**Background**

A supplier of gait-analysis sets to rehabilitation clinics and movement laboratories needs the unit for the right foot: a wireless motion-sensing pod worn on top of the patient's own shoe. Therapists fit it, often on people who cannot stand for long. About 2,000 are needed a year.

**Goals**

- Follow the foot without rocking or sliding. Heel strike reaches about 12 g, and the swing 1,500 degrees a second.
- Send the readings to the set's host over 5 GHz Wi-Fi.
- Run for 3 hours on a charge, and charge from 5 V.
- Show charging, connection and running to someone standing over the patient.
- Have nothing that a patient can press by accident, yet let staff restart a pod whose software hangs.

**Constraints**

- Shoe: the two sides of the instep meet at about 130 degrees. From one side to the other under the sole is 200 to 310 mm. The way round the heel varies by up to 80 mm.
- Size: within 110 x 85 x 55 mm, without whatever holds it to the shoe.
- Mass: under 90 g, complete.
- Loads: a 100 N tug on whatever holds it to the shoe, and a 150 N push of a hand on top. A pod left on the floor will be trodden on with 700 N, and its battery must not be crushed.
- Environment: rain, splashes and sweat, to IP44. It is wiped clean between patients.
- Service: the battery can be changed with a screwdriver.
- Cost: at most 55 euros a pod for parts and assembly, and 40,000 euros for tooling.

The designer's answer:

## What the foot asks of the pod

Inertia is small: even 90 g at 12 g gives 0.09 x 12 x 9.81 = 11 N. The 100 N tug sizes the strap's anchorages, and the 700 N tread sizes the room round the cell. Any looseness between shoe and sensor reads as motion of the foot, so stiffness matters more than weight.

## Decisions

**1. A rigid, bent body.** A flat pod would rock on the instep's ridge. With each side falling 25° from the flat, its ends would hang 45 x tan 25° = 21 mm off the shoe. Two hinged halves would fit more feet, but the hinge's play would enter the readings and its leads would flex at each step. I choose one rigid body with two wings at 132°, a 28 mm arch underneath and a 1 mm rubber pad to grip the shoe.

**2. One strap, two runs.** A run under the sole alone lets the pod creep towards the toe, so a second run goes round the heel. Both are one length of 20 x 1.2 mm webbing with two bought sliders. The heel loop passes through a sewn sleeve at the long wing, so that it cannot wander along the sole run. Its slider travels 19 mm one way and 85 mm the other. Bare webbing would soak up sweat and could not be wiped clean, so this one is 1 mm of woven polyester with 0.1 mm of polyurethane on each face and round both long edges, where sweat would otherwise creep in.

**3. The strap pulls on the base only.** Were the bars on the cover, every tug would pass through the screwed joint and work its seal. Both bars belong to the base and are 3.2 mm wide and 5 mm deep. The worse one spans a 31.6 mm slot. With 100 N spread over 20 mm of webbing, and its ends taken as free to turn, it sees 100/4 x (31.6 - 10) = 540 N mm. Over a section modulus of about 7.3 mm³, that is 74 MPa. PC-ABS yields at 50 to 60 MPa; PBT with 30% glass stands about 130 MPa away from weld lines. So the base is PBT-GF30, gated on this bar to keep weld lines out of it. A deep frame closes round the slot, and ribs tie it to the two screws beside it. The long bar sees 20 to 57 MPa at its middle, depending on how firmly its ends are held. With a single gate a weld line would cross it, which stands perhaps 55 to 60 MPa, so the long bar gets a gate of its own.

**4. Power in one wing, sensing in the other.** Putting everything in one wing would add at least 4 mm for the main board and its radio, and would crowd the antenna against the foil cell. The short wing therefore takes the cell and charging port, and the long wing the main board. The short wing's stack sets its height:

| Layer | mm |
|---|---|
| Underside to contact board | 4.0 |
| Contact board | 0.8 |
| Cell tray | 1.6 |
| Tape | 0.2 |
| Cell | 5.0 |
| Room to swell, with cushion | 1.1 |
| Light board | 0.8 |
| Light mask, squeezed | 1.5 |
| Cover | 2.0 |
| **Total** | **17.0** |

**5. A 500 mAh cell.** At an average of 150 mA it lasts 500/150 = 3.3 h. The stock 5 x 30 x 37 mm pouch has its own protection board.

**6. A tread goes round the cell.** Thickening the crown until it carries 700 N alone would raise the pod. Instead the crown is 2.5 mm thick on both sides of the lamps, and six props from the base start to take load once it has sunk 0.15 mm: two side fences, and the two posts and two rests under the light board. The board's bare side faces the cell.

**7. Charging through magnetic contacts.** A USB socket collects sweat and dirt, and a flap over it will be left open in the rain. Five contacts at 2.54 mm pitch sit in a collar under the short wing, their tips 0.6 mm inside its rim. They run ground, 5 V, spare, 5 V, ground, so the lead works either way round. A diode and a bleeder leave them dead off the charger.

**8. No button.** The charging lead does the restart: putting it on cuts the 3.3 V rail for 70 ms through a latch that needs no software. The host can also switch the pod off, and the lead wakes it.

**9. A dry room inside the case.** Welding the halves would seal well but lock the cell in. Sealing the strap slots themselves is hopeless. Two bulkheads in the cover therefore shut off the slots and the four corner screws. Under them, and under the walls between them, a closed foam ring, 2 mm thick, is squeezed into 1.3 mm, or by 35%. The fifth screw stands inside the ring and has an O-ring, squeezed by 28%. Two noses on the cover's bosses stop it sliding down the sloping wing and easing the foam.

**10. One direction for both big moulds.** Both open square to the short wing. Slots, screw bosses and the cover's strap openings all lie along that line, so no slides are needed. Only the main board's three screw holes lie 48° off it. Drilling them in a jig costs less at 2,000 a year than angled cores, which serves the tooling limit.

**11. Lamps that stay with the base.** Lamps fixed to the cover would need a lead that gets torn when it is lifted. The light board stands on the base, and foam closes the gap to a smoked window set in an orange trim on the cover.

## Making

- Base and cell tray: moulded in PBT-GF30. The base is then drilled and painted silver.
- Cover: moulded in PC-ABS, 2 mm walls, 2° draft on its flanks, painted. The mica paint lets the radio through.
- Trim: moulded in orange ABS. Window: moulded in smoked PC.
- Gasket and pad: laser-cut flat and laid over the arch. Light mask, cell tape and cushion: die-cut.
- Boards: FR4. The main board carries a ready-made dual-band Wi-Fi module, which spares a radio layout of our own, and a nine-axis sensor that reads to 16 g and 2,000 degrees a second.
- Strap: coated webbing cut to length by laser, which seals its ends, and closed with five bar tacks. Polyurethane is brushed over the tacks and the cut ends.
- Bought: cell, contact block, plugs, sliders, O-ring, five 1.7 x 6 mm and seven 1.4 x 4 mm thread-forming screws.

## Assembly and service

1. Stick the gasket against its rib and lay the O-ring in its gland.
2. Solder the contact block to its board by hand, so that its magnets stay cool. Bed it in elastic sealant and screw the cell tray over it.
3. Screw down the main board and plug in the two-core charge lead.
4. Tape in the cell, add the cushion and screw the light board, with its mask, over it.
5. Plug in the four-core light lead, then the three-core cell lead last. The leads cross the bend under the ridge.
6. Glue window to trim and trim to cover. Lower the cover and drive five screws from below.
7. Stick on the pad, thread the strap and sew it. Brush polyurethane over its tacks and cut ends.

To change the cell, take out the five screws; the pad leaves them free. The cover lifts off with the strap still threaded. Unplug the cell, remove the light board's two screws and draw out the tape by its tab.

## Check against the brief

Two changes asked for below, the larger cell and the separate webbings, are not in the model that follows yet; both hold up its release.

- **Size:** met; about 91 x 73 x 50 mm, or up to 53 mm high with the larger cell, within 110 x 85 x 55 mm.
- **Mass:** not shown to stay under 90 g. It is estimated at 72 to 82 g, or 77 to 87 g with the larger cell, which may leave only 90 - 87 = 3 g for what the new webbings add. Their mass has to be worked out before release, and the pod weighed with them. The strap's coat accounts for 2 g of the estimate: 3.6 g of polyurethane in place of 1.5 g of weave.
- **Instep:** met, 132° between the wings for the shoe's 130° or so.
- **Heel range:** missed. The heel loop is doubled, so 80 mm takes 2 x 80 = 160 mm of slider travel along the webbing, and there is about 104 mm, or less if the two sliders meet before its end. Both runs also share one webbing, so the sole's 310 - 200 = 110 mm comes on top of the heel's 80 mm, 190 mm in all. The sole run must get a webbing of its own, and the heel run a longer one; how both fit on the short bar has to be worked out, and the range is to be tested on shoes.
- **Sole range:** not shown. The estimate of 180 to 350 mm spans the 200 to 310 mm asked for, but draws on webbing that the heel run shares. It has to be worked out afresh for the sole run's own webbing, then tested on shoes.
- **Motion:** the sensor's ranges meet it, with 16 g for the 12 g of heel strike and 2,000 degrees a second for the swing's 1,500. Rocking and sliding are to be tested.
- **Wi-Fi:** the module has the 5 GHz band; the link is to be tested on a foot.
- **3 hours, 5 V:** the charging supply is met, as the contacts take 5 V. The run time is missed: it holds only while the average draw stays below 167 mA, and streaming may take up to 200 mA, which gives 500/200 = 2.5 h. The draw is to be tested. The cell must still hold 200 x 3 = 600 mAh when it has aged to 80%, so 600/0.8 = 750 mAh new, which makes it about 2.5 mm thicker; the cover and the six props, with the light board, must rise as much. The cover's ankle side leans in by 26°, so it would come 2.5 x tan 26° = 1.2 mm closer to the light board, which has about 1.1 mm beside it. How far that side moves out, and how the heel run then clears it, has to be worked out.
- **Status lamps:** provided for all three states; visibility to be tested.
- **Nothing to press:** met, there is no button. The restart by the charging lead is to be tested.
- **100 N tug:** the short bar holds by calculation, at 74 MPa against about 130 MPa. The long bar, at up to 57 MPa, holds only if no weld line crosses it. Its own gate is there to move that line into the broad floor; where the line then lies has to be worked out before the mould is cut. That bar, the sliders and the tacks are to be tested.
- **150 N push:** to be tested.
- **700 N tread:** to be tested. The crown must sink 0.15 mm before the props help.
- **IP44:** to be tested. The ankle edge has no screw between its corners, and there the foam may keep only about 25% squeeze. How far that edge lifts has to be worked out before release; if it leaks, it needs a screw or a catch of its own. The boards are uncoated.
- **Wiping clean:** the strap is sewn on, so it is wiped in place; its coat and its sealed tacks and cut ends provide for that. How well it wipes where it lies double, how the coat wears and how it grips in the sliders are to be tested. The painted case is to be tested with cleaner.
- **Battery change:** met, with a screwdriver.
- **Cost:** not shown; parts and assembly must still be costed against 55 euros a pod, and the moulds against 40,000 euros, before release. Slide-free moulds, jig-drilled holes, a stock cell and a ready-made radio serve it.

design.py (build123d, millimetres) builds the pieces and their assembly, and ends with product, the parts list, where each made piece names the folder of its shop programs. Part 1 of 2:

FILE: design.py
import functools
import math

from build123d import *


# The pod of the right foot. Its own frame: z = 0 is the short wing's underside, +z the way the moulds open, +x the short wing, +y the ankle.
FAR = 80
UPWARD, DOWNWARD = (Align.CENTER, Align.CENTER, Align.MIN), (Align.CENTER, Align.CENTER, Align.MAX)
DRAFT, RIB_DRAFT, PIN_DRAFT = 2, 0.75, 0.6
HEIGHT = 17
RIDGE_X, RIDGE_R, RIDGE_TURN, WING_R, WING_TURN = 6.7, 30, 34, 220, 15
WING_SLOPE, ARCH_R, FOOT_DROP, FOOT_R = 48, 28, 32, 6
LONG_TIP, LONG_YAW, SHORT_TIP = (-39.8, 10, -FOOT_DROP), -6, (50, 0, 0)
# Facets of the skin: a point, the heading in which it faces, its lean.
FLANKS = ((LONG_TIP, 180 + LONG_YAW, DRAFT), ((0, -33, 0), 239, DRAFT), ((0, -35.7, 0), 270, DRAFT), ((45.5, -20, 0), 322, DRAFT), (SHORT_TIP, 0, DRAFT))
BEVELS = (((-20, -15, 2.5), 200, 42.5), ((20, -25, 16), 275, 62), ((36.5, 0, HEIGHT), 0, 45))
REARS = (((0, 22, 0), 78, 13), ((0, 22.6, 0), 95, 26))
FLANK_RADII, BEVEL_RADII, REAR_R = (13, 28, 16, 20), (38, 19), 60
BAND_R, SHOULDER_R, TIP_RADII, HEEL_R = 4.5, 3, (2.5, 4), 5

WALL, FLOOR = 2, 2.5
LIP, RIM_R, PLAY = 1, 0.4, 0.1
FIT, WIDE_FIT = 0.15, 0.2  # room on each side between mouldings, up to 30 mm across and beyond
LEAD_IN = 0.3
EDGE_CHAMFER = 0.3  # the base's lead-in
BOSS_FLOOR, PILOT_FLOOR = 1.6, 1.4

# The dry room lies between two bulkheads of the shell; the strap slots and the corner screws stay outside it. Their middle lines
BULKHEADS = (((-29.2, 45), (-29.2, -45)), ((38.1, -45), (38.1, 13.5), (33.8, 18), (33.8, 45)))
GASKET_T, GASKET_W, GASKET_GAP = 2, 1.6, 1.3  # the bosses stop the shell when the foam is squeezed by 35%
GASKET_INSET = LIP + WIDE_FIT + EDGE_CHAMFER
BULKHEAD_T, SKIRT = 1.2, GASKET_INSET + GASKET_W  # the bulkheads at their foot, and the wall between them, which covers the gasket's whole width
KERB_T, KERB_H = 1, 1.2  # the gasket is laid against this rib, which makes its groove with the shell's lip

SCREW_D, SCREW_HEAD_D, SCREW_HEAD_H = 1.7, 3.2, 1.4
SCREW_L, SCREW_TIP_D, SCREW_TIP_SLENDER = 6, 0.3, 0.8
BOARD_SCREW_D, BOARD_SCREW_L, BOARD_SCREW_HEAD_D, BOARD_SCREW_HEAD_H = 1.4, 4, 2.7, 1.15
PILOT_D, WEB, WEB_L, SEAT = 1.4, 1.2, 7.2, 2
BOSS_DS, SPIGOT_DS = (3.6, 3.6, 3.6, 3.6, 4.8), (5.4, 5.4, 4.8, 4.8, 6)  # for each case screw
# The bosses at the long tip end in noses that locate the shell, so that it can't slip down the wing and ease the gasket.
# The first enters a round socket in its spigot, and the second one that is longer toward the first
NOSE_D, NOSE_PLAY, NOSE_SLACK, NOSE_LS = 3.2, 0.05, 0.4, (1.2, 1.2, 0, 0, 0)
RECESS_D = 3.8
# Case screws: the seat of the head, and the heading of the web that ties the boss to the wall.
CASE_SCREWS = (((-33.6, 30.6, -26), 78), ((-35.4, -6, -28), 206), ((38.5, 20, 1.8), 95), ((41.6, -18, 1.8), 322), ((2.4, -26, 1.4), 250))
# The last of them stands in the dry room: its boss squeezes an O-ring by 28%, in a gland on its spigot
RING_BORE, RING_CORD, GLAND_D, GLAND_DEPTH = 2, 1, 4.3, 0.72
GLAND = Pos(CASE_SCREWS[-1][0]) * Pos(0, 0, SEAT - GLAND_DEPTH)

BAR_W, BAR_R = 3.2, 1
BAR_H = 5
# Strap eyes: the middle of the bar with x pointing into the pod, the slot's length and width, the height and corner radius of the shell's notch.
LONG_EYE = Pos(LONG_TIP) * Rot(0, 0, LONG_YAW) * Pos(3.3, 1.5, BAR_H / 2)
SHORT_EYE = Pos(SHORT_TIP) * Rot(0, 0, 180) * Pos(2, -3.8, BAR_H / 2)
EYES = ((LONG_EYE, 26.5, 3.1, 7.2, 1.5), (SHORT_EYE, 31.6, 3.6, 7.8, 3.5))
NOTCH_MARGIN = 0.6
# The cheeks that tie each bar's ends to the floor: how far they reach inward from the slot's middle and beyond its ends, and how far they stay inside the skin.
# At the short bar they fill the shell's corners and close round the slot as one deep frame
CHEEKS = ((0, 2, WALL + WIDE_FIT), (3.5, 3, LIP + WIDE_FIT))
TIE_W, TIE_H = 3.6, 1.1  # ribs from that frame to the two screws beside it

PAD_T, PAD_SINK, PAD_GAP, PAD_BORDER = 1, 0.5, 0.25, 0.8  # the recess runs on past the pad's long end as a sunk border
PAD_CORNERS = ((-27.2, -15.3, 3), (5, -33.4, 26), (29.5, -33.4, 13), (34.4, -30, 3), (34.4, 23, 3), (-0.5, 19.8, 45), (-27, 32, 3))
PAD_SLOT_AT, PAD_SLOT_L, PAD_SLOT_W = (6, -9.5), 11.4, 1.8

PORT_AT, PORT_L, PORT_W = (21.3, -9.4), 27.6, 7.4
COLLAR_WALL, COLLAR_PROUD, COLLAR_R = 1.7, 0.6, 0.4
COLLAR_TOP, BLOCK_FLANGE = 3, 1
BLOCK_SINK, BLOCK_CHAMFER, CONTACTS, CONTACT_PITCH, CONTACT_D, CONTACT_TIP_R = 0.7, 0.4, 5, 2.54, 1.6, 0.6
TAIL_D, TAIL_HOLE_D, TAIL_PROUD = 0.8, 1, 0.4  # the contacts' solder tails, which go through the board
MAGNET_D, MAGNET_H, MAGNET_Y, MAGNET_SKIN = 5, 2.5, 10, 0.4

TRIM_X, TRIM_W, TRIM_FRONT, TRIM_FOOT, TRIM_RADII = 23.5, 11.5, -17.4, 10, (4.5, 2.5)
TRIM_PROUD, TRIM_EDGE = 0.5, 0.3
TRIM_SINK, PEG_D, PEG_SPAN, PEG_Y = 0.7, 1.5, 5, -14.8
WINDOW_L, WINDOW_W, WINDOW_SINK = 24, 3.2, 0.4
WINDOW_FLANGE = 1.1
CEILING = HEIGHT - WALL
CROWN = 2.5  # the flat top is thicker where it spans the cell

MASK_L, MASK_W, MASK_T, MASK_SLOT_L, MASK_GAP = 28, 9.4, 2, 22, 1.5  # the foam is squeezed by a quarter
# The light board stands on the base and bridges the cell with its bare side, so that no lead goes to the shell
LIGHT_T, LIGHT_CORNERS = 0.8, ((9.5, 13.5), (9.5, -22.5), (31.7, -22.5), (31.7, 13.5))
LIGHT_Z = CEILING - MASK_GAP - LIGHT_T
LIGHT_POSTS, LIGHT_POST_D, LIGHT_RESTS, LIGHT_REST_L = ((12.5, -20.2), (29.4, -20.2)), 3, (14.2, 29.6), 3.4

BOARD_T, BOARD_R, BOARD_HOLE_D, POST_D, POST_HOLE_D, POST_HOLE_L = 1, 1, 1.8, 3.6, 1.1, 3.6
CONTACT_Z, CONTACT_T = 4, 0.8
CONTACT_CORNERS = ((8.5, 11.5), (8.5, -18), (16, -18), (16, -27.2), (27.2, -27.2), (27.2, -18), (33.5, -18), (33.5, 11.5))
CONTACT_RESTS, REST_D = ((10.5, -16.5), (31.5, -16.5), (10.5, 9.5), (31.5, 9.5)), 2
# The cell's tray clamps the contact board on its rests, and roofs the solder joints with a closed pocket.
# Its posts rise past the board into its ears, so that their pilot holes end 1.3 mm above the pad's recess
TRAY_T, EAR_T, EAR_W, TRAY_POST_D, TRAY_POSTS = 1.6, 1, 5.2, 3, ((24.8, -29.2), (24.8, 15))
TRAY_R, POCKET_L, POCKET_W, POCKET_DEPTH = 0.6, 13.6, 3.4, 0.8
TRAY_Z = CONTACT_Z + CONTACT_T
EAR_Z = TRAY_Z + TRAY_T - EAR_T
WING = Location(Plane.XY.rotated((0, -WING_SLOPE, 0)))
MAIN_Z, MAIN_CORNERS = 5.5, ((-34.8, 23), (-34.8, -11.5), (-7, -22.5), (-7, 20))
MAIN_POSTS, MAIN_RESTS = ((-10.5, -9.3), (-10.5, 5.3), (-31.5, -7.5)), ((-28, 19),)
RADIO_AT, RADIO_L, RADIO_W, RADIO_T = (-25, 9), 24, 16, 0.8
CAN_Y, CAN_L, CAN_W, CAN_H, CAN_R = -3.5, 15, 13.4, 2.2, 0.3

CELL_T, CELL_W, CELL_L, CELL_GUARD_L = 5, 30, 37, 4  # 503035 pouch cell
CELL_EDGE_R, CELL_CHAMFER, GUARD_W, GUARD_T, GUARD_R = 1.5, 0.4, 26, 4.2, 0.6
CELL_END, CELL_Y, CELL_GAP = 33.5, -3, 0.5
TAPE_T, TAPE_R = 0.2, 1.5
TAPE_CORNERS = ((9, -17), (33, -17), (33, 11), (21.5, 11), (21.5, 17), (16.5, 17), (16.5, 11), (9, 11))  # its tab points to the ankle
CELL_Z = TRAY_Z + TRAY_T + TAPE_T
CUSHION_L, CUSHION_W, CUSHION_T = 9, 16, 1.5  # squeezed by a quarter, it leaves the cell 1.1 mm to swell
BAY = CELL_W / 2 + CELL_GAP
FENCE_T, FENCE_TOP, SIDE_FENCE_L, SIDE_FENCE_X = 1.2, 8.5, 4, 6
END_FENCE_SPAN, END_FENCE_FOOT, END_FENCE_TIP = 16, 2.7, 0.8
# Six props take a tread past the cell: both side fences, which go up to the crown, and the light board's posts and rests, under pads of the crown
PROP_GAP, PROP_RING_T = 0.15, 1

PLUG_PITCH, SOCKET_L, SOCKET_H, SOCKET_WALL, PLUG_DEPTH, PLUG_GRIP_L, PLUG_KEY = 1, 4.25, 2.9, 0.5, 3, 2, 0.4  # JST SH
PLUG_NIP = 0.04
WIRE_D, CELL_WIRE_PITCH = 0.6, 2
CHARGE_PASSES, LIGHT_PASS = ((11, -23.6, 6.3), (3, -21.5, 6.3)), (-3, 11, 11.7)  # where the leads run
# Sockets: the middle of the mouth's lower edge, with x pointing out of it.
MAIN_BOARD = WING * Pos(0, 0, MAIN_Z)
MOUTH_X, SOCKET_YS = -7.8, (-16.8, -1.5, 12.5)
CHARGE_SOCKET, CELL_SOCKET, LIGHT_SOCKET = (MAIN_BOARD * Pos(MOUTH_X, y, BOARD_T) for y in SOCKET_YS)
PORT_SOCKET = Pos(16.8, -24.2, CONTACT_Z + CONTACT_T) * Rot(0, 0, 180)
LIGHT_WIRES = [(11.5, 6.5 + 1.5 * i) for i in range(4)]

# One strap makes two runs between the wings, neither of them twisted: one under the sole and one round the heel. Webbing fed through the keeper
# and round the short bar sets the sole run. Its end goes round the long bar and is sewn back on itself, with a sleeve between the tacks.
# The heel run's loop goes through this sleeve, and the adjuster that closes the loop sets its length
STRAP_W, STRAP_T, STRAP_TAIL = 20, 1.2, 17
STRAP_SHIFT = -1.7  # from the middle of the short bar
# The strap as it lies, fold by fold: the flat before the fold, its angle, the radius of the webbing's middle, the skew of its line.
SEWN_END = ((12, -19, 4.5, 0), (8.5, -203, 2.3, 0), (6.9, 42, 3.2, 0))
HEEL_LOOP = ((19.5, 53, 4.3, -23), (13.6, 21, 6, 39), (8.8, 159, 1.8, 4), (23.1, -96, 1.8, 4), (4.7, 133, 1.8, -15), (9.9, -78, 2.3, -16))
THROUGH_ADJUSTER = ((4.5, -42, 1.9, 0), (6.9, 90, 3.6, 0), (6.9, -61, 1.9, 0))
HEEL_RUN = ((10.3, 109, 5.5, -42), (7.8, 28, 8.1, -25), (6, 36, 21.4, 0), (6.4, 29, 5.9, 27), (10.4, -32, 5.6, -22),
            (14.7, 44, 4, 43), (16.5, 56, 12, -21), (9.3, 132, 3.1, -22), (7.2, -186, 1.9, 7))
ROUND_SHORT_BAR = ((6.7, 191, 4.2, 0), (6.6, -69, 1.9, 0), (0.9, 71, 2.5, 0), (1.8, 178, 2.5, 0), (12.8, -191, 2.9, 0))
SOLE_RUN = ((6.7, 186, 3.2, -7), (6.9, -132, 1.8, 22), (9.3, -56, 10.7, 21), (19.3, -44, 2.7, -43), (14.7, 17, 3.5, 22),
            (8.3, -74, 6, 4), (6.1, -43, 3.5, 29), (6.9, -20, 5.3, 48), (20, 67, 4.1, 13), (10.1, -165, 1.9, -16))
UNDER_POD = ((10.2, 79, 2, 31), (11.1, 136, 1.8, -21), (56.6, -30, 3, 10))
ROUND_LONG_BAR = ((3.2, -90, 1.8, 0), (2.3, 180, 2.5, 0), (2.9, 90, 2.45, 0), (7.55, 30, 4.25, -10))
SLEEVE = ((4.9, -40, 1.8, 0), (1.8, 40, 1.8, 0), (23.2, 40, 1.8, 0), (1.8, -40, 1.8, 0))
FOLDS = SEWN_END + HEEL_LOOP + THROUGH_ADJUSTER + HEEL_RUN + ROUND_SHORT_BAR + SOLE_RUN + UNDER_POD + ROUND_LONG_BAR + SLEEVE
STITCHES, TACK_L, TACK_W, THREAD_W, THREAD_H = 20, 18, 2, 0.5, 0.25
# Bar tacks: one before the sleeve, 13 mm from the case when the loop is drawn outward to be sewn, and two from each cut end.
BAR_SEAM, TAIL_SEAMS, END_SEAMS = 1.3, (10, 15), (6.5, 10.5)

SLIDER_L, SLIDER_W, SLIDER_R, SLIDER_RAIL, SLIDER_INNER_R = 20, 25, 3.5, 2.2, 1.2  # for 20 mm webbing
ADJUSTER_RANGE = (-19, 85)  # mm along the webbing: back until its sewn end meets the case, and on toward the keeper
HEEL_CENTRE, HEEL_AXIS = (10.5, 24, -6.5), (0.1, 0.4, 0.9)  # the arc in which the heel run lies, in the adjuster's frame
STRAP_PULL, CROWN_PRESS = 100, 150  # newtons of a hand's tug on a bar, and of its push on the shell
SLIDER_BOW, SLIDER_EDGE, SLIDER_RAMP = 1.4, 0.7, 45
SLIDER_BAR_W, SLIDER_BAR_H, SLIDER_BAR_R, SLIDER_MIDDLE_W, SLIDER_MIDDLE_Z = 2.5, 2.4, 1, 3, 1

POD = Pos(0, 0, 24.5) * Rot(0, 0, 19) * Rot(23.5, 0, 0) * Rot(0, 20.5, 0)


def facet(point, heading, lean):
    h, up = math.radians(heading), math.radians(lean)
    return Plane(point, z_dir=(math.cos(h) * math.cos(up), math.sin(h) * math.cos(up), math.sin(up)))


def lying_on(edges, *planes):
    return [e for e in edges if all(abs(p.to_local_coords(e @ t).Z) < 0.001 for p in planes for t in (0, 0.5, 1))]


def touches(edge, shape):
    return all(shape.distance_to(edge @ t) < 0.001 for t in (0.3, 0.6))


def faceted(planes, radii):
    """What lies behind a row of facets, with the creases between them rounded."""
    with BuildPart() as block:
        Box(2 * FAR, 2 * FAR, 1.2 * FAR)
        for plane in planes:
            split(bisect_by=plane, keep=Keep.BOTTOM)
        for one, other, radius in zip(planes, planes[1:], radii):
            fillet(lying_on(block.edges(), one, other), radius)
    return block.part


@functools.cache
def sides(inset):
    """What lies within the flanks, and what lies beyond the rear facets, both moved so far inward."""
    flanks, rears = ([facet(*row).offset(-inset) for row in rows] for rows in (FLANKS, REARS))
    return faceted(flanks, [r - inset for r in FLANK_RADII]), faceted([Plane(p.origin, z_dir=-p.z_dir) for p in rears], [REAR_R + inset])


@functools.cache
def skin(inset=0):
    """The pod's outer body, open-ended below, or the body that lies so far inside it."""
    flanks, bevels = ([facet(*row).offset(-inset) for row in rows] for rows in (FLANKS, BEVELS))
    flank, ankle = sides(inset)
    bevel = faceted(bevels, [r - inset for r in BEVEL_RADII])
    with BuildPart() as nose:
        add(flank)
        add(bevel, mode=Mode.INTERSECT)
        shoulder = [e for e in nose.edges() if touches(e, flank.shell()) and touches(e, bevel.shell()) and (e @ 0.5).Z > -FOOT_DROP and (e @ 0.5).Y < FAR - 1]
        fillet(shoulder, SHOULDER_R - inset)
    with BuildPart() as heel:
        add(faceted(flanks[:1], ()))
        add(ankle, mode=Mode.SUBTRACT)
        sharp = heel.part
        fillet([e for e in lying_on(heel.edges(), flanks[0]) if touches(e, ankle.shell())], HEEL_R - inset)
    bottom, side = -FOOT_DROP - 8, FAR - 30
    with BuildPart() as body:
        with BuildSketch(Plane.XZ):
            with BuildLine():
                flat = Line((FAR - 10, HEIGHT - inset), (RIDGE_X, HEIGHT - inset))
                ridge = JernArc(flat @ 1, flat % 1, RIDGE_R - inset, RIDGE_TURN)
                wing = JernArc(ridge @ 1, ridge % 1, WING_R - inset, WING_TURN)
                Polyline(wing @ 1, ((wing @ 1).X, bottom), (FAR - 10, bottom), flat @ 0)
            make_face()
        extrude(amount=side, both=True)
        crown = Shell(body.faces().filter_by(lambda f: f.normal_at().Z > 0.5))
        add(ankle, mode=Mode.SUBTRACT)
        fillet([e for e in body.edges() if touches(e, ankle.shell()) and touches(e, crown)], BAND_R - inset)
        for end, radius in zip((flanks[0], flanks[-1]), TIP_RADII):
            split(bisect_by=end, keep=Keep.BOTTOM)
            fillet([e for e in lying_on(body.edges(), end) if (e @ 0.5).Z > bottom + 1 and (e @ 0.5).Y > 1 - side], radius - inset)
        add(nose.part, mode=Mode.INTERSECT)
        add(sharp - heel.part, mode=Mode.SUBTRACT)
    return body.part


@functools.cache
def under(rise=0):
    """The room below the pod's underside, or below the surface that lies so far above it."""
    heel = -FOOT_DROP / math.tan(math.radians(WING_SLOPE))
    shift = rise * math.tan(math.radians(WING_SLOPE / 2))
    with BuildPart() as room:
        with BuildSketch(Plane.XZ) as profile:
            Polygon((FAR, rise), (-shift, rise), (heel - shift, rise - FOOT_DROP), (-FAR, rise - FOOT_DROP), (-FAR, -FAR), (FAR, -FAR), align=None)
            fillet(profile.vertices().sort_by_distance((0, 0, 0))[0], ARCH_R + rise)
            fillet(profile.vertices().sort_by_distance((heel, -FOOT_DROP, 0))[0], FOOT_R - rise)
        extrude(amount=FAR, both=True)
    return room.part


def dry_room(grow, inset=None, taper=0):
    """What lies between the bulkheads' middle lines, grown by so much at their feet, and so far inside the flanks and the rear."""
    slope, feet = math.tan(math.radians(taper)), (-FOOT_DROP + FLOOR, FLOOR)
    with BuildPart() as room:
        for z in (-FOOT_DROP - FLOOR, HEIGHT):
            with BuildSketch(Plane.XY.offset(z)):
                Polygon(*[(x + side * slope * (z - foot), y) for line, side, foot in zip(BULKHEADS, (-1, 1), feet) for x, y in line], align=None)
                offset(amount=grow, kind=Kind.INTERSECTION)
        loft(ruled=True)
        if inset:
            flank, ankle = sides(inset)
            add(flank, mode=Mode.INTERSECT)
            add(ankle, mode=Mode.SUBTRACT)
    return room.part


def notch(eye, length, width, height, radius, shrink=0):
    """The opening in the shell's end through which the strap leaves its bar."""
    with BuildPart() as opening:
        with BuildSketch(Plane(eye * Pos(BAR_W / 2 + width, 0, height - BAR_H / 2 - shrink) * Rot(90, -90, 0))) as section:
            half, lean = length / 2 + NOTCH_MARGIN - shrink, 2 * height * math.tan(math.radians(DRAFT))
            Polygon((-half, 0), (-half - lean, -2 * height), (half + lean, -2 * height), (half, 0), align=None)
            fillet(section.vertices().group_by(Axis.Y)[-1], radius)
        extrude(amount=2 * width + BAR_W)
    return opening.part


def trim_outline(grow=0):
    """The trim's outline: round at the toe end as seen from above, and at its foot as seen from the ankle."""
    with BuildPart() as outline:
        with BuildSketch(Plane.XY):
            with Locations((TRIM_X, TRIM_FRONT - grow)):
                RectangleRounded(TRIM_W + 2 * grow, FAR, TRIM_RADII[0] + grow, align=(Align.CENTER, Align.MIN))
        extrude(amount=2 * HEIGHT)
        with BuildSketch(Plane.XZ):
            with Locations((TRIM_X, TRIM_FOOT - grow)):
                RectangleRounded(TRIM_W + 2 * grow, HEIGHT, TRIM_RADII[1] + grow, align=(Align.CENTER, Align.MIN))
        extrude(amount=FAR / 2, both=True, mode=Mode.INTERSECT)
    return outline.part


def pad_outline(grow=0, longer=0):
    corners = [Vector(x, y) for x, y, _ in PAD_CORNERS]
    for end, before in ((0, 1), (-1, -2)):
        corners[end] += (corners[end] - corners[before]).normalized() * longer
    with BuildSketch() as outline:
        Polygon(*corners, align=None)
        for (x, y, _), (*_, radius) in zip(corners, PAD_CORNERS):
            fillet(outline.vertices().sort_by_distance((x, y, 0))[0], radius)
        if grow:
            offset(amount=grow)
    return outline.sketch


def cheek(eye, length, width, reach, beyond, grow=0):
    """The block from which the slot and the cheeks at one strap bar are cut."""
    with BuildPart() as block:
        with BuildSketch(Plane(eye * Pos((BAR_W + width) / 2 + reach + grow, 0, BAR_H / 2 - WIDE_FIT + grow))):
            Rectangle(BAR_W + width + reach + 2 * grow, length + 2 * (beyond + grow), align=(Align.MAX, Align.CENTER))
        extrude(amount=-BAR_H / 2 - grow, taper=-DRAFT)
    return block.part


def make_shell():
    with BuildPart() as crown:  # thicker over the cell, with pads over the light board's posts and rests
        add(dry_room(0))
        split(bisect_by=Plane.XY.offset(HEIGHT - CROWN))
        with BuildSketch(Plane.XY.offset(LIGHT_Z + LIGHT_T + PROP_GAP)):
            with Locations(*LIGHT_POSTS):
                Circle(BOARD_SCREW_HEAD_D / 2 + LEAD_IN + PROP_RING_T)
            with Locations(*[(x, CELL_Y + BAY) for x in LIGHT_RESTS]):
                Rectangle(LIGHT_REST_L - FENCE_T, 3 * FENCE_T, align=(Align.CENTER, Align.MIN))
        extrude(amount=WALL)
        with BuildSketch():
            with Locations(*LIGHT_POSTS):
                Circle(BOARD_SCREW_HEAD_D / 2 + LEAD_IN)
            with Locations((TRIM_X, PEG_Y - PEG_D)):
                Rectangle(MASK_W + 2 * WIDE_FIT, FAR, align=(Align.CENTER, Align.MIN))
        extrude(amount=HEIGHT, mode=Mode.SUBTRACT)
    with BuildPart() as bosses:  # with the bulkheads and the thicker skirt between them
        for ((x, y, z), heading), d in zip(CASE_SCREWS, BOSS_DS):
            with BuildSketch(Plane.XY.offset(z + SEAT)):
                with Locations((x, y)):
                    Circle(d / 2)
            extrude(amount=HEIGHT - z, taper=-RIB_DRAFT)
            with BuildSketch(Plane.XY.offset(z + SEAT)):
                with Locations(Location((x, y), heading)):
                    Rectangle(WEB_L, WEB, align=(Align.MIN, Align.CENTER))
            extrude(amount=HEIGHT - z, taper=-RIB_DRAFT)
        add(dry_room(BULKHEAD_T / 2, taper=PIN_DRAFT) - dry_room(-BULKHEAD_T / 2, SKIRT, -PIN_DRAFT))
        add(crown.part)
        add(skin(BOSS_FLOOR), mode=Mode.INTERSECT)
    with BuildPart() as pockets:  # the rebate for the base and the gasket, and room for the spigots and the short bar's cheeks
        add(under(FLOOR + GASKET_GAP))
        for ((x, y, z), _), d, nose in zip(CASE_SCREWS, SPIGOT_DS, NOSE_LS):
            with Locations((x, y, z + SEAT + (nose + WIDE_FIT if nose else 0))):
                Cylinder(d / 2 + PLAY + WIDE_FIT, HEIGHT, align=DOWNWARD)
        add(cheek(*EYES[1][:3], *CHEEKS[1][:2], WIDE_FIT))
        add(skin(LIP), mode=Mode.INTERSECT)
    with BuildPart() as noses:
        for ((x, y, z), _), nose in zip(CASE_SCREWS, NOSE_LS):
            if nose:
                with Locations((x, y, z + SEAT)):
                    Cylinder(NOSE_D / 2, 2 * nose, align=UPWARD)
        chamfer(noses.faces().filter_by(lambda f: f.normal_at().Z < -0.5).edges(), WIDE_FIT)
    with BuildPart() as pilots:
        with Locations(*[(x, y, z + SEAT) for (x, y, z), _ in CASE_SCREWS]):
            Cone(PILOT_D / 2, PILOT_D / 2 - HEIGHT * math.tan(math.radians(PIN_DRAFT)), HEIGHT, align=UPWARD)
            Cone(PILOT_D / 2 + LEAD_IN, PILOT_D / 2 - LEAD_IN, 2 * LEAD_IN, align=UPWARD)
        add(skin(PILOT_FLOOR), mode=Mode.INTERSECT)
    with BuildPart() as recess:
        add(trim_outline(FIT))
        add(skin(TRIM_SINK), mode=Mode.SUBTRACT)
    with BuildPart() as shell:
        add(skin())
        add(under(), mode=Mode.SUBTRACT)
        fillet([e for e in shell.edges() if touches(e, under().shell()) and touches(e, skin().shell())], RIM_R)
        add(skin(WALL), mode=Mode.SUBTRACT)
        add(bosses.part)
        add(pockets.part, mode=Mode.SUBTRACT)
        add(noses.part)
        for cut in (pilots.part, recess.part, *(notch(*eye) for eye in EYES)):
            add(cut, mode=Mode.SUBTRACT)
        with BuildSketch(Plane.XY.offset(CEILING)):  # the seats of the window and the trim's pegs
            with Locations((TRIM_X, 0)):
                SlotOverall(WINDOW_L + 2 * (WINDOW_FLANGE + WIDE_FIT), WINDOW_W + 2 * (WINDOW_FLANGE + WIDE_FIT), rotation=90)
            with Locations((TRIM_X, PEG_Y)), GridLocations(PEG_SPAN, 0, 2, 1):
                Circle(PEG_D / 2 + FIT)
        extrude(amount=WALL, mode=Mode.SUBTRACT)
    return shell.part


def pad_recess():
    with BuildPart() as recess:
        extrude(pad_outline(PAD_GAP, PAD_BORDER), amount=FAR / 2, both=True)
        add(under(PAD_SINK), mode=Mode.INTERSECT)
    return recess.part


def post_pilot():
    with BuildPart() as pilot:
        Cylinder(POST_HOLE_D / 2, POST_HOLE_L, align=DOWNWARD)
        Cone(POST_HOLE_D / 2, POST_HOLE_D / 2 + LEAD_IN, LEAD_IN, align=DOWNWARD)
    return pilot.part


def faces_at(part, rise):
    level = under(rise).shell()
    return Shell([f for f in part.faces() if all(touches(e, level) for e in f.edges())])


def seal_band(start, width):
    """A closed band on the base's floor, square below one that begins so far inside the outer edge of the shell's land."""
    with BuildPart() as blank:
        add(dry_room(BULKHEAD_T / 2 - start, GASKET_INSET + start))
        add(dry_room(BULKHEAD_T / 2 - start - width, GASKET_INSET + start + width), mode=Mode.SUBTRACT)
        add(under(FLOOR + GASKET_GAP), mode=Mode.INTERSECT)
    return faces_at(Solid.thicken(faces_at(blank.part, FLOOR + GASKET_GAP), -GASKET_GAP), FLOOR)


def make_base(drilled=True):
    with BuildPart() as spigots:
        for ((x, y, z), _), d, nose in zip(CASE_SCREWS, SPIGOT_DS, NOSE_LS):
            with BuildPart() as spigot:
                with Locations((x, y, z + SEAT + nose)):
                    Cone(d / 2 + PLAY, d / 2, d + 2 * nose, align=DOWNWARD)
                chamfer(spigot.faces().sort_by(Axis.Z)[-1].edges(), LEAD_IN)
        with BuildSketch(Plane.XY.offset(FLOOR + TIE_H)):
            _, length, width, *_ = EYES[1]
            for (seat, _), side in zip(CASE_SCREWS[2:4], (-1, 1)):
                end = (SHORT_EYE * Pos((BAR_W + width) / 2, side * length / 2)).position
                SlotArc(Edge.make_line(seat[:2], (end.X, end.Y)), TIE_W)
        extrude(amount=-2 * TIE_H)
        for ((x, y, z), _), nose, slack in zip(CASE_SCREWS, NOSE_LS, (0, NOSE_SLACK)):
            for flare, depth, taper in ((0, nose, 0), (LEAD_IN, LEAD_IN, 45)):  # the socket, and its lead-in
                across = NOSE_D + 2 * (NOSE_PLAY + flare)
                with BuildSketch(Plane.XY.offset(z + SEAT + nose)):
                    with Locations((x, y)):
                        if slack:
                            SlotOverall(across + slack, across, rotation=90)
                        else:
                            Circle(across / 2)
                extrude(amount=-depth, taper=taper, mode=Mode.SUBTRACT)
        add(skin(LIP + WIDE_FIT), mode=Mode.INTERSECT)
    cheeks = [cheek(*eye[:3], reach, beyond) & skin(inset) for eye, (reach, beyond, inset) in zip(EYES, CHEEKS)]
    with BuildPart() as kerb:
        for face in seal_band(GASKET_W + PLAY, KERB_T).faces():
            add(Solid.extrude(Pos(0, 0, -PAD_SINK) * face, (0, 0, KERB_H + PAD_SINK)))
    with BuildPart() as base:
        add(under(FLOOR))
        add(skin(LIP + WIDE_FIT), mode=Mode.INTERSECT)
        chamfer([e for e in base.edges() if touches(e, under(FLOOR).shell()) and touches(e, skin(LIP + WIDE_FIT).shell())], EDGE_CHAMFER)
        add([spigots.part, *cheeks, kerb.part])
        bay = BAY + FENCE_T / 2
        fences = [(SIDE_FENCE_X, CELL_Y + side * bay, HEIGHT - CROWN - PROP_GAP, SIDE_FENCE_L) for side in (-1, 1)]
        for x, y, top, length in fences + [(x, CELL_Y + bay, LIGHT_Z, LIGHT_REST_L) for x in LIGHT_RESTS]:  # the cell's bay
            with BuildSketch(Plane.XY.offset(top)):
                with Locations((x, y)):
                    SlotOverall(length, FENCE_T)
            extrude(amount=-top, taper=-PIN_DRAFT)
        for y in (CELL_Y - END_FENCE_SPAN / 2, CELL_Y + END_FENCE_SPAN / 2):  # ramped, to guide the short bulkhead past the cell
            for z, length, spread in ((FENCE_TOP, END_FENCE_TIP, 0), (FLOOR - PLAY, END_FENCE_FOOT, PLAY)):
                with BuildSketch(Plane.XY.offset(z)):
                    with Locations((CELL_END + CELL_GAP - spread, y)):
                        Rectangle(length, FENCE_T + 2 * spread, align=(Align.MIN, Align.CENTER))
            loft()
        for places, d, top in ((TRAY_POSTS, TRAY_POST_D, EAR_Z), (CONTACT_RESTS, REST_D, CONTACT_Z), (LIGHT_POSTS, LIGHT_POST_D, LIGHT_Z)):
            with Locations(*[(x, y, top) for x, y in places]):
                Cone(d / 2 + (top - PAD_T) * math.tan(math.radians(RIB_DRAFT)), d / 2, top - PAD_T, align=DOWNWARD)
        rise = MAIN_Z - FLOOR + PAD_SINK
        gusset = rise * math.tan(math.radians(WING_SLOPE + DRAFT))
        for places, d in ((MAIN_POSTS, POST_D), (MAIN_RESTS, REST_D)):  # gusseted on their downhill side, so that they draw
            for x, y in places:
                with BuildSketch(Plane(MAIN_BOARD * Pos(x, y))):
                    RectangleRounded(d, d, d / 3)
                with BuildSketch(Plane(MAIN_BOARD * Pos(x - gusset / 2, y, -rise))):
                    RectangleRounded(d + gusset, d + 3 * PLAY, d / 3)
                loft()
        add([under(), pad_recess()], mode=Mode.SUBTRACT)
        with BuildSketch(Plane.XY.offset(-COLLAR_PROUD)):
            with Locations(PORT_AT):
                SlotOverall(PORT_L + 2 * COLLAR_WALL, PORT_W + 2 * COLLAR_WALL, rotation=90)
        extrude(amount=COLLAR_PROUD + COLLAR_TOP)
        with BuildSketch():
            with Locations(PORT_AT):
                SlotOverall(PORT_L, PORT_W, rotation=90)
        extrude(amount=CONTACT_Z, both=True, mode=Mode.SUBTRACT)
        fillet(base.edges().filter_by_position(Axis.Z, -COLLAR_PROUD, -COLLAR_PROUD).filter_by(lambda e: e.center().X > PORT_AT[0] - PORT_W), COLLAR_R)
        chamfer(base.faces().filter_by_position(Axis.Z, COLLAR_TOP - PLAY, COLLAR_TOP + PLAY).filter_by(Plane.XY)[0].inner_wires()[0].edges(), LEAD_IN)
        for eye, length, width, *_ in EYES:
            with BuildSketch(Plane(eye)):
                with Locations(((BAR_W + width) / 2, 0)):
                    SlotOverall(length - PLAY, width - PLAY, rotation=90)
                    Rectangle(HEIGHT, length - width, align=(Align.MAX, Align.CENTER))
            extrude(amount=BAR_H / 2 + PLAY, both=True, taper=-RIB_DRAFT, mode=Mode.SUBTRACT)
            with BuildSketch(Plane(eye * Rot(90, 0, 0))) as bar:
                side = BAR_W / 2 - BAR_H / 2 * math.tan(math.radians(RIB_DRAFT))
                Polygon((BAR_W / 2, 0), (side, BAR_H / 2), (-side, BAR_H / 2), (-BAR_W / 2, 0), (-side, -BAR_H / 2), (side, -BAR_H / 2))
                fillet(bar.vertices().filter_by(lambda v: abs(v.Y) > PLAY), BAR_R)
            extrude(amount=length / 2 + NOTCH_MARGIN - FIT, both=True)
        with Locations(*[seat for seat, _ in CASE_SCREWS]):
            Cone(RECESS_D / 2 + PLAY, RECESS_D / 2 - PLAY, 2 * RECESS_D, align=DOWNWARD, mode=Mode.SUBTRACT)
            Cylinder(SCREW_D / 2 + WIDE_FIT, SEAT, align=UPWARD, mode=Mode.SUBTRACT)
        with Locations(GLAND):
            Cylinder(GLAND_D / 2, GLAND_DEPTH, align=UPWARD, mode=Mode.SUBTRACT)
        cored = [Pos(x, y, z) for places, z in ((TRAY_POSTS, EAR_Z), (LIGHT_POSTS, LIGHT_Z)) for x, y in places]
        with Locations(*cored, *[MAIN_BOARD * Pos(x, y) for x, y in MAIN_POSTS if drilled]):
            add(post_pilot(), mode=Mode.SUBTRACT)
    return base.part


def make_trim():
    with BuildPart() as trim:
        add(trim_outline())
        add(skin(-TRIM_PROUD), mode=Mode.INTERSECT)
        add(skin(TRIM_SINK), mode=Mode.SUBTRACT)
        with BuildSketch(Plane.XY.offset(CEILING)):
            with Locations((TRIM_X, 0)):
                SlotOverall(WINDOW_L + 2 * FIT, WINDOW_W + 2 * FIT, rotation=90)
        extrude(amount=2 * WALL, mode=Mode.SUBTRACT)
        outside = skin(-TRIM_PROUD).shell()
        face = Shell([f for f in trim.faces() if all(touches(e, outside) for e in f.edges())])
        fillet([e for e in face.edges() if sum(e in f.edges() for f in face.faces()) == 1], TRIM_EDGE)
        with BuildSketch(Plane.XY.offset(CEILING)):  # pegs
            with Locations((TRIM_X, PEG_Y)), GridLocations(PEG_SPAN, 0, 2, 1):
                Circle(PEG_D / 2)
        extrude(amount=WALL - TRIM_SINK)
    return trim.part


def make_window():
    with BuildPart() as window:
        with BuildSketch():  # the flange
            SlotOverall(WINDOW_L + 2 * WINDOW_FLANGE, WINDOW_W + 2 * WINDOW_FLANGE, rotation=90)
        extrude(amount=WALL - TRIM_SINK)
        with BuildSketch():
            SlotOverall(WINDOW_L, WINDOW_W, rotation=90)
        extrude(amount=WALL + TRIM_PROUD - WINDOW_SINK)
    return window.part


def pad_face():
    """The pad's sticky side, as it lies in the base's recess."""
    with BuildPart() as blank:
        with BuildSketch():
            add(pad_outline())
            with Locations(PORT_AT):
                SlotOverall(PORT_L + 2 * (COLLAR_WALL + PAD_GAP), PORT_W + 2 * (COLLAR_WALL + PAD_GAP), rotation=90, mode=Mode.SUBTRACT)
            with Locations(CASE_SCREWS[-1][0][:2]):
                Circle(RECESS_D / 2 + PAD_GAP, mode=Mode.SUBTRACT)
            with Locations(PAD_SLOT_AT):
                SlotOverall(PAD_SLOT_L, PAD_SLOT_W, rotation=90, mode=Mode.SUBTRACT)
        extrude(amount=FAR / 2, both=True)
        add(under(PAD_SINK), mode=Mode.INTERSECT)
    return Shell(blank.faces().filter_by(lambda f: f.normal_at().Z > 0.5))


def make_pad():
    with BuildPart() as pad:
        add(Solid.thicken(pad_face(), -PAD_T))
    return pad.part


def make_gasket():  # closed-cell foam
    with BuildPart() as gasket:
        add(Solid.thicken(seal_band(0, GASKET_W), -GASKET_T))
    return gasket.part


def make_o_ring():
    with BuildPart() as ring:
        Torus((RING_BORE + RING_CORD) / 2, RING_CORD / 2)
    return ring.part


def board(corners, thickness, holes, hole_d=BOARD_HOLE_D):
    with BuildPart() as bare:
        with BuildSketch() as outline:
            Polygon(*corners, align=None)
            fillet(outline.vertices(), BOARD_R)
            with Locations(*holes):
                Circle(hole_d / 2, mode=Mode.SUBTRACT)
        extrude(amount=thickness, dir=(0, 0, 1))
    return bare.part


def make_main_board():
    return board(MAIN_CORNERS, BOARD_T, MAIN_POSTS)


def make_contact_board():
    return board(CONTACT_CORNERS, CONTACT_T, [Pos(PORT_AT) * place for place in GridLocations(0, CONTACT_PITCH, 1, CONTACTS)], TAIL_HOLE_D)


def make_light_board():
    return board(LIGHT_CORNERS, LIGHT_T, LIGHT_POSTS)


def make_light_mask():  # keeps the lamps' light out of the shell
    with BuildPart() as mask:
        with BuildSketch():
            RectangleRounded(MASK_W, MASK_L, BOARD_R)
            SlotOverall(MASK_SLOT_L, WINDOW_W, rotation=90, mode=Mode.SUBTRACT)
        extrude(amount=MASK_T)
    return mask.part


def make_cell_tray():  # a hard, flat bed under the whole pouch
    with BuildPart() as tray:
        with BuildSketch() as outline:
            with Locations((CELL_END, CELL_Y)):
                Rectangle(CELL_L - CELL_GUARD_L, CELL_W, align=(Align.MAX, Align.CENTER))
            SlotArc(Edge.make_line(*TRAY_POSTS), EAR_W)
            fillet(outline.vertices().filter_by(lambda v: abs(v.Y - CELL_Y) < BAY), TRAY_R)
        extrude(amount=TRAY_T)
        with BuildSketch():
            with Locations(PORT_AT):
                SlotOverall(POCKET_L, POCKET_W, rotation=90)
        extrude(amount=POCKET_DEPTH, taper=DRAFT, mode=Mode.SUBTRACT)
        with Locations(*TRAY_POSTS):
            Cylinder(TRAY_POST_D / 2 + FIT, TRAY_T - EAR_T, align=UPWARD, mode=Mode.SUBTRACT)
            Cone(TRAY_POST_D / 2 + FIT + LEAD_IN, TRAY_POST_D / 2 + FIT, LEAD_IN, align=UPWARD, mode=Mode.SUBTRACT)
            Cylinder(BOARD_HOLE_D / 2, TRAY_T, align=UPWARD, mode=Mode.SUBTRACT)
    return tray.part


def make_cell_tape():  # stretch-release tape: drawn out by its tab, it frees the cell
    with BuildPart() as tape:
        with BuildSketch() as outline:
            Polygon(*TAPE_CORNERS, align=None)
            fillet(outline.vertices(), TAPE_R)
        extrude(amount=TAPE_T)
    return tape.part


def make_cell_cushion():
    with BuildPart() as cushion:
        with BuildSketch():
            RectangleRounded(CUSHION_L, CUSHION_W, TAPE_R)
        extrude(amount=CUSHION_T)
    return cushion.part


def make_cell():
    with BuildPart() as cell:
        Box(CELL_L - CELL_GUARD_L, CELL_W, CELL_T, align=(Align.MAX, Align.CENTER, Align.MIN))
        fillet(cell.edges().filter_by(Axis.X), CELL_EDGE_R)
        chamfer(cell.faces().sort_by(Axis.X)[-1].edges(), CELL_CHAMFER)
        with Locations((-CELL_L, 0, 0)):  # the protection board and thermistor, taped onto the foil's sealed edge
            Box(CELL_GUARD_L, GUARD_W, GUARD_T, align=(Align.MIN, Align.CENTER, Align.MIN))
        fillet(cell.faces().sort_by(Axis.X)[0].edges(), GUARD_R)
    return cell.part


def make_contact_block():
    with BuildPart() as block:
        with BuildSketch(Plane.XY.offset(BLOCK_SINK)):
            SlotOverall(PORT_L - 2 * FIT, PORT_W - 2 * FIT, rotation=90)
        extrude(amount=CONTACT_Z - BLOCK_SINK)
        chamfer(block.faces().sort_by(Axis.Z)[0].edges(), BLOCK_CHAMFER)
        with BuildSketch(Plane.XY.offset(COLLAR_TOP)):
            SlotOverall(PORT_L + 2 * BLOCK_FLANGE, PORT_W + 2 * BLOCK_FLANGE, rotation=90)
        extrude(amount=CONTACT_Z - COLLAR_TOP)
        with Locations((0, 0, CONTACT_Z)):
            with GridLocations(0, CONTACT_PITCH, 1, CONTACTS):
                Hole(CONTACT_D / 2)
            with GridLocations(0, 2 * MAGNET_Y, 1, 2):
                Hole(MAGNET_D / 2, CONTACT_Z - BLOCK_SINK - MAGNET_SKIN)
    return block.part


def make_contact_pin():
    with BuildPart() as pin:
        Cylinder(CONTACT_D / 2, CONTACT_Z, align=UPWARD)
        fillet(pin.edges().sort_by(Axis.Z)[0], CONTACT_TIP_R)
        Cylinder(TAIL_D / 2, CONTACT_Z + CONTACT_T + TAIL_PROUD, align=UPWARD)
        chamfer(pin.faces().sort_by(Axis.Z)[-1].edges(), TAIL_D / 4)
    return pin.part


def make_magnet():
    with BuildPart() as magnet:
        Cylinder(MAGNET_D / 2, MAGNET_H, align=UPWARD)
    return magnet.part


def make_radio():  # BW16 module, its antenna at +y
    with BuildPart() as radio:
        Box(RADIO_W, RADIO_L, RADIO_T, align=UPWARD)
    return radio.part


def make_radio_can():
    with BuildPart() as can:
        with Locations((0, CAN_Y, RADIO_T)):
            Box(CAN_W, CAN_L, CAN_H, align=UPWARD)
        fillet(can.edges().group_by(Axis.Z)[-1], CAN_R)
    return can.part


def plug_nose(ways, nip=0):
    """The section that a JST SH plug and its socket share, with the two ribs that key it."""
    width = (ways + 2) * PLUG_PITCH - 2 * SOCKET_WALL + nip
    with BuildSketch(Plane.YZ) as section:
        with Locations((0, SOCKET_H / 2)):
            Rectangle(width, SOCKET_H - 2 * SOCKET_WALL)
        with Locations((0, SOCKET_WALL)), GridLocations(width - PLUG_KEY, 0, 2, 1):
            Rectangle(PLUG_KEY, PLUG_KEY)
    return section.sketch


def make_socket(ways):
    with BuildPart() as socket:
        Box(SOCKET_L, (ways + 2) * PLUG_PITCH, SOCKET_H, align=(Align.MAX, Align.CENTER, Align.MIN))
        extrude(plug_nose(ways), amount=PLUG_DEPTH, dir=(-1, 0, 0), mode=Mode.SUBTRACT)
    return socket.part


def make_plug(ways):
    with BuildPart() as plug:
        extrude(plug_nose(ways, PLUG_NIP), amount=PLUG_DEPTH, dir=(-1, 0, 0))
        with Locations((0, 0, SOCKET_H / 2)):
            Box(PLUG_GRIP_L, (ways + 2) * PLUG_PITCH, SOCKET_H - 2 * PLAY, align=(Align.MIN, Align.CENTER, Align.CENTER))
    return plug.part


def make_screw(d, length, head_d, head_h):
    with BuildPart() as screw:
        with BuildSketch(Plane.XZ) as half:
            Polygon((0, -length), (SCREW_TIP_D / 2, -length), (d / 2, SCREW_TIP_SLENDER * d - length), (d / 2, 0), (head_d / 2, 0), (head_d / 2, head_h), (0, head_h), align=None)
            fillet(half.vertices().sort_by_distance((head_d / 2, head_h, 0))[0], head_h / 2)
        revolve(axis=Axis.Z)
        for turn in (0, 90):  # the cross recess
            with BuildSketch(Plane.XZ.rotated((0, 0, turn))):
                Polygon((-d / 2, head_h), (-d / 6, head_h / 4), (d / 6, head_h / 4), (d / 2, head_h), align=None)
            extrude(amount=d / 8, both=True, mode=Mode.SUBTRACT)
    return screw.part


def turned_by(angle, radius, skew):
    """How the strap's frame (x along it, z square to it) moves through a fold."""
    centre, drift = math.copysign(radius, angle), math.radians(abs(angle)) * radius * math.tan(math.radians(skew))
    return Rot(0, 0, -skew) * Pos(0, drift, centre) * Rot(0, -angle, 0) * Pos(0, 0, -centre) * Rot(0, 0, skew)


def strap_frames():
    """The strap's frame where each fold begins, and where the last one ends."""
    frames, frame = [], Location()
    for flat, *fold in FOLDS:
        frames.append(frame * Pos(flat, 0, 0))
        frame = frames[-1] * turned_by(*fold)
    return frames + [frame]


def strap_section(frame, skew=0):
    slant = math.tan(math.radians(skew))
    corners = [(side * slant * STRAP_W / 2, side * STRAP_W / 2, up * STRAP_T / 2) for side, up in ((-1, -1), (1, -1), (1, 1), (-1, 1))]
    return Wire.make_polygon([(frame * Pos(corner)).position for corner in corners])


def make_strap():
    frames = strap_frames()
    runs = [[strap_section(Location())]]
    for frame, (_, angle, radius, skew) in zip(frames, FOLDS):
        steps = max(4, math.ceil(abs(angle) / 15))
        fold = [strap_section(frame * turned_by(math.copysign(angle * i / steps, angle), radius, skew), skew) for i in range(steps + 1)]
        runs += [[runs[-1][-1], fold[0]], fold]
    runs.append([runs[-1][-1], strap_section(frames[-1] * Pos(STRAP_TAIL, 0, 0))])
    sides = [face for run in runs[1:] for face in Shell.make_loft(run, ruled=len(run) == 2).faces()]
    with BuildPart() as strap:
        add(Solid(Shell([Face(runs[0][0]), *sides, Face(runs[-1][-1])])), clean=False)
    return strap.part


def make_stitching():
    pitch = (TACK_L - THREAD_W) / STITCHES
    with BuildPart() as thread:
        with BuildSketch():
            for i in range(STITCHES):
                with Locations((0, (i - (STITCHES - 1) / 2) * pitch)):
                    SlotOverall(math.hypot(TACK_W - THREAD_W, pitch) + THREAD_W / 2, THREAD_W, rotation=(-1) ** i * math.degrees(math.atan2(pitch, TACK_W - THREAD_W)))
        extrude(amount=-THREAD_H)
    return thread.part

def make_slider():
    with BuildPart() as slider:
        with BuildSketch():
            RectangleRounded(SLIDER_L, SLIDER_W, SLIDER_R)
            RectangleRounded(SLIDER_L - 2 * SLIDER_BAR_W, SLIDER_W - 2 * SLIDER_RAIL, SLIDER_INNER_R, mode=Mode.SUBTRACT)
        extrude(amount=SLIDER_L, both=True)
        with BuildSketch(Plane.XZ):
            with BuildLine():
                end, high = SLIDER_L / 2 + PLAY, SLIDER_BAR_H / 2
                lower = ThreePointArc((-end, -high), (0, SLIDER_BOW / 2 - high), (end, -high))
                upper = ThreePointArc((end, high), (0, SLIDER_BOW + high), (-end, high))
                Line(lower @ 1, upper @ 0)
                Line(upper @ 1, lower @ 0)
            make_face()
        extrude(amount=SLIDER_W, both=True, mode=Mode.INTERSECT)
        fillet(slider.edges().filter_by(Axis.Z, reverse=True), SLIDER_EDGE)
        with BuildSketch(Plane.XZ):
            with Locations((0, SLIDER_MIDDLE_Z)):
                RectangleRounded(SLIDER_MIDDLE_W, SLIDER_BAR_H, SLIDER_BAR_R)
        extrude(amount=(SLIDER_W - SLIDER_RAIL) / 2, both=True)
    return slider.part


def fold_axis(fold):
    """The frame on the axis of one of the strap's folds, in the strap's own frame."""
    return strap_frames()[FOLDS.index(fold)] * Pos(0, 0, math.copysign(fold[2], fold[1]))


def spot(frame, point=(0, 0, 0)):
    return [round(v, 3) for v in (POD * frame * Pos(point)).position]


def way(frame, direction):
    return [round(v, 4) for v in (Rot((POD * frame).orientation) * Pos(direction)).position]


def wire(colour, *stations):
    return {"d": WIRE_D, "finish": f"{colour} plastic", "through": [["pod", spot(frame, point), way(frame, direction)] for frame, point, direction in stations]}


def at_plug(socket, across, outward):
    return socket, (PLUG_GRIP_L, across, SOCKET_H / 2), (1 if outward else -1, 0, 0)


if __name__ == "__main__":
    HERE = Location()
    case_screw = make_screw(SCREW_D, SCREW_L, SCREW_HEAD_D, SCREW_HEAD_H)
    board_screw = make_screw(BOARD_SCREW_D, BOARD_SCREW_L, BOARD_SCREW_HEAD_D, BOARD_SCREW_HEAD_H)
    slider, stitching = make_slider(), make_stitching()
    pin, magnet, socket_2, plug_2 = make_contact_pin(), make_magnet(), make_socket(2), make_plug(2)
    port, radio, cell = Pos(PORT_AT), MAIN_BOARD * Pos(*RADIO_AT, BOARD_T), Pos(CELL_END, CELL_Y, CELL_Z)
    strap = SHORT_EYE * Pos(0, STRAP_SHIFT, (BAR_W - BAR_H) / 2) * Rot(180, -90, 0) * fold_axis(ROUND_SHORT_BAR[-2]).inverse()
    adjuster = strap * fold_axis(THROUGH_ADJUSTER[1]) * Rot(180, SLIDER_RAMP, 0) * Pos(0, 0, -SLIDER_MIDDLE_Z)
    keeper = strap * fold_axis(ROUND_SHORT_BAR[-1]) * Rot(0, SLIDER_RAMP, 0)
    seams = [strap * strap_frames()[FOLDS.index(SLEEVE[0])] * Pos(-BAR_SEAM, 0, -STRAP_T / 2),
             *(strap * strap_frames()[-1] * Pos(STRAP_TAIL - back, 0, -STRAP_T / 2) for back in TAIL_SEAMS),
             *(strap * Pos(along, 0, STRAP_T / 2) * Rot(180, 0, 0) for along in END_SEAMS)]

    assembly = Compound(children=[
        POD * make_base(),  # Base-1
        POD * make_shell(),  # Shell-1
        POD * make_gasket(),  # Gasket-1
        POD * GLAND * Pos(0, 0, RING_CORD / 2) * make_o_ring(),  # O-ring-1
        POD * make_trim(),  # Trim-1
        POD * Pos(TRIM_X, 0, CEILING) * make_window(),  # Window-1
        POD * Pos(TRIM_X, 0, CEILING - MASK_GAP) * make_light_mask(),  # Light mask-1
        POD * Pos(0, 0, LIGHT_Z) * make_light_board(),  # Light board-1
        POD * make_pad(),  # Pad-1
        POD * Pos(0, 0, CONTACT_Z) * make_contact_board(),  # Contact board-1
        POD * port * make_contact_block(),  # Contact block-1
        *[POD * port * place * pin for place in GridLocations(0, CONTACT_PITCH, 1, CONTACTS)],  # Contact pin
        *[POD * port * Pos(0, y, BLOCK_SINK + MAGNET_SKIN) * magnet for y in (-MAGNET_Y, MAGNET_Y)],  # Contact magnet
        POD * MAIN_BOARD * make_main_board(),  # Main board-1
        POD * radio * make_radio(),  # Radio module-1
        POD * radio * make_radio_can(),  # Radio can-1
        *[POD * place * socket_2 for place in (PORT_SOCKET, CHARGE_SOCKET)],  # Charge socket
        *[POD * place * plug_2 for place in (PORT_SOCKET, CHARGE_SOCKET)],  # Charge plug
        POD * CELL_SOCKET * make_socket(3),  # Cell socket-1
        POD * CELL_SOCKET * make_plug(3),  # Cell plug-1
        POD * LIGHT_SOCKET * make_socket(4),  # Light socket-1
        POD * LIGHT_SOCKET * make_plug(4),  # Light plug-1
        POD * Pos(0, 0, TRAY_Z) * make_cell_tray(),  # Cell tray-1
        POD * Pos(0, 0, CELL_Z - TAPE_T) * make_cell_tape(),  # Cell tape-1
        POD * cell * make_cell(),  # Cell-1
        POD * Pos(TRIM_X, CELL_Y, CELL_Z + CELL_T) * make_cell_cushion(),  # Cell cushion-1
        *[POD * Pos(x, y, TRAY_Z + TRAY_T) * board_screw for x, y in TRAY_POSTS],  # Board screw
        *[POD * MAIN_BOARD * Pos(x, y, BOARD_T) * board_screw for x, y in MAIN_POSTS],  # Board screw
        *[POD * Pos(x, y, LIGHT_Z + LIGHT_T) * board_screw for x, y in LIGHT_POSTS],  # Board screw
        *[POD * Pos(seat) * Rot(180, 0, 0) * case_screw for seat, _ in CASE_SCREWS],  # Case screw
        POD * strap * make_strap(),  # Strap-1
        *[POD * place * slider for place in (adjuster, keeper)],  # Slider
        *[POD * place * stitching for place in seams],  # Stitching
    ])

    def copies(name, first, last):
        return [f"{name}-{i}" for i in range(first, last + 1)]

    def put(names, frame, direction, travel=40):
        return {"put": names, "from": way(frame, direction), "travel": travel}

    UP, DOWN, OUT, LEFT, DOWNHILL = (0, 0, 1), (0, 0, -1), (1, 0, 0), (-1, 0, 0), (-0.8, 0, -0.6)
    heel_range = [round(math.degrees(mm / Vector(HEEL_CENTRE).length)) for mm in ADJUSTER_RANGE]
    BLOCK = "magnetic pogo connector, 5 contacts at 2.54 mm, through-hole tails, 5 V 1 A, both magnets north outward"
    RADIO = "BW16 Wi-Fi module (RTL8720DN), 2.4 and 5 GHz, 3.3 V"
    CELL = "lithium pouch cell 503035, 3.7 V, 0.5 Ah, 5 x 30 x 37, with protection board and 10 k thermistor"
    block_parts = ["Contact block-1", *copies("Contact pin", 1, CONTACTS), *copies("Contact magnet", 1, 2)]
    product = {
        "name": "Foot motion pod of a wearable gait set",
        "yearly": 2000,
        "pieces": {
            # The base is glass-filled for the sake of its strap bars. The silver paint is a mica one, which lets the radio through.
            "Base": {"folder": "base", "material": "PBT-GF30", "finish": "#c4c6cb paint"},
            "Shell": {"folder": "shell", "material": "PC-ABS", "finish": "#c4c6cb paint"},
            "Gasket": {"folder": "gasket", "material": "foam", "finish": "black foam"},
            "Trim": {"folder": "trim", "material": "ABS", "finish": "#be521a plastic"},
            "Window": {"folder": "window", "material": "PC", "finish": "#68625a clear"},
            "Light mask": {"folder": "light_mask", "material": "foam", "finish": "black foam"},
            "Light board": {"folder": "light_board", "material": "FR4", "finish": "white"},
            "Pad": {"folder": "pad", "material": "rubber EPDM", "finish": "black rubber"},
            "Contact board": {"folder": "contact_board", "material": "FR4", "finish": "green"},
            "Main board": {"folder": "main_board", "material": "FR4", "finish": "green"},
            "Cell tray": {"folder": "cell_tray", "material": "PBT-GF30", "finish": "black plastic"},
            "Cell tape": {"folder": "cell_tape", "material": "foam", "finish": "grey foam"},
            "Cell cushion": {"folder": "cell_cushion", "material": "foam", "finish": "black foam"},
            # Polyester webbing with 0.1 mm of polyurethane on each face and round both long edges, so that it wipes clean; STRAP_T and STRAP_W include the coat.
            "Strap": {"folder": "strap", "material": "fabric", "finish": "#17171a plastic", "flexible": True},
            "Contact block": {"bought": BLOCK, "material": "PA6", "finish": "black plastic", "grams": 0.6},
            "Contact pin": {"bought": BLOCK, "material": "brass", "finish": "gold", "grams": 0.07},
            "Contact magnet": {"bought": BLOCK, "material": "neodymium magnet", "finish": "nickel", "grams": 0.37},
            "Radio module": {"bought": RADIO, "material": "FR4", "finish": "black plastic", "grams": 0.9},
            "Radio can": {"bought": RADIO, "material": "nickel silver", "finish": "nickel", "grams": 0.7},
            "Charge socket": {"bought": "JST SM02B-SRSS-TB socket, 1 A", "material": "PA6", "finish": "ivory plastic", "grams": 0.07},
            "Charge plug": {"bought": "JST SHR-02V-S-B plug, 1 A", "material": "PA6", "finish": "white plastic", "grams": 0.04},
            "Cell socket": {"bought": "JST SM03B-SRSS-TB socket, 1 A", "material": "PA6", "finish": "ivory plastic", "grams": 0.09},
            "Cell plug": {"bought": "JST SHR-03V-S-B plug, 1 A", "material": "PA6", "finish": "white plastic", "grams": 0.05},
            "Light socket": {"bought": "JST SM04B-SRSS-TB socket, 1 A", "material": "PA6", "finish": "ivory plastic", "grams": 0.1},
            "Light plug": {"bought": "JST SHR-04V-S-B plug, 1 A", "material": "PA6", "finish": "white plastic", "grams": 0.06},
            "Cell": {"bought": CELL, "material": "cell in aluminium foil", "finish": "aluminium", "grams": 9.8},
            "Board screw": {"bought": f"TAPPING {BOARD_SCREW_D}x{BOARD_SCREW_L}", "finish": "nickel"},
            "Case screw": {"bought": f"TAPPING {SCREW_D}x{SCREW_L}", "finish": "nickel"},
            "O-ring": {"bought": f"ORING {RING_BORE}x{RING_CORD}", "material": "rubber NBR", "finish": "black rubber"},
            "Slider": {"bought": "tri-glide slider for 20 mm webbing", "material": "acetal (POM)", "finish": "#1d1d20 plastic", "grams": 1.2},
            "Stitching": {"bought": "polyester sewing thread, Tex 40, as a bar tack", "material": "polyester thread", "finish": "#0c0c0e fabric", "grams": 0.01},
        },
        "bodies": {"pod": ["Base-1"], "adjuster": ["Slider-1", "Stitching-4", "Stitching-5"]},
        "joints": [{"name": "heel length", "type": "hinge", "on": "pod", "moves": "adjuster", "at": spot(adjuster, HEEL_CENTRE),
                    "axis": way(adjuster, Vector(HEEL_AXIS).normalized()), "range": heel_range, "holds_by": ["Slider-1", "Strap-1"]}],
        "stops": [{"joint": "heel length", "at": heel_range[0], "between": ["Stitching-4", "Shell-1"]}],
        "slings": [["Strap-1", "pod", "adjuster"]],
        "joins": [
            ["Window-1", "Trim-1", "glue"], ["Trim-1", "Shell-1", "glue"], ["Light mask-1", "Light board-1", "glue"],
            ["Pad-1", "Base-1", "glue"], ["Gasket-1", "Base-1", "glue"], ["Cell cushion-1", "Cell-1", "glue"],
            ["Contact block-1", "Base-1", "glue"],  # an elastic sealant fills the gap round the block and under its flange
            ["Cell tape-1", "Cell tray-1", "glue"], ["Cell-1", "Cell tape-1", "glue"],  # both let go when the tape's tab is drawn
            *[[name, "Contact board-1", "solder"] for name in (*copies("Contact pin", 1, CONTACTS), "Charge socket-1")],
            *[[name, "Main board-1", "solder"] for name in ("Radio module-1", "Charge socket-2", "Cell socket-1", "Light socket-1")],
            *[[name.replace("socket", "plug"), name, "press"] for name in ("Charge socket-1", "Charge socket-2", "Cell socket-1", "Light socket-1")],
            *[[name, "Strap-1", "sew"] for name in copies("Stitching", 1, len(seams))],
        ],
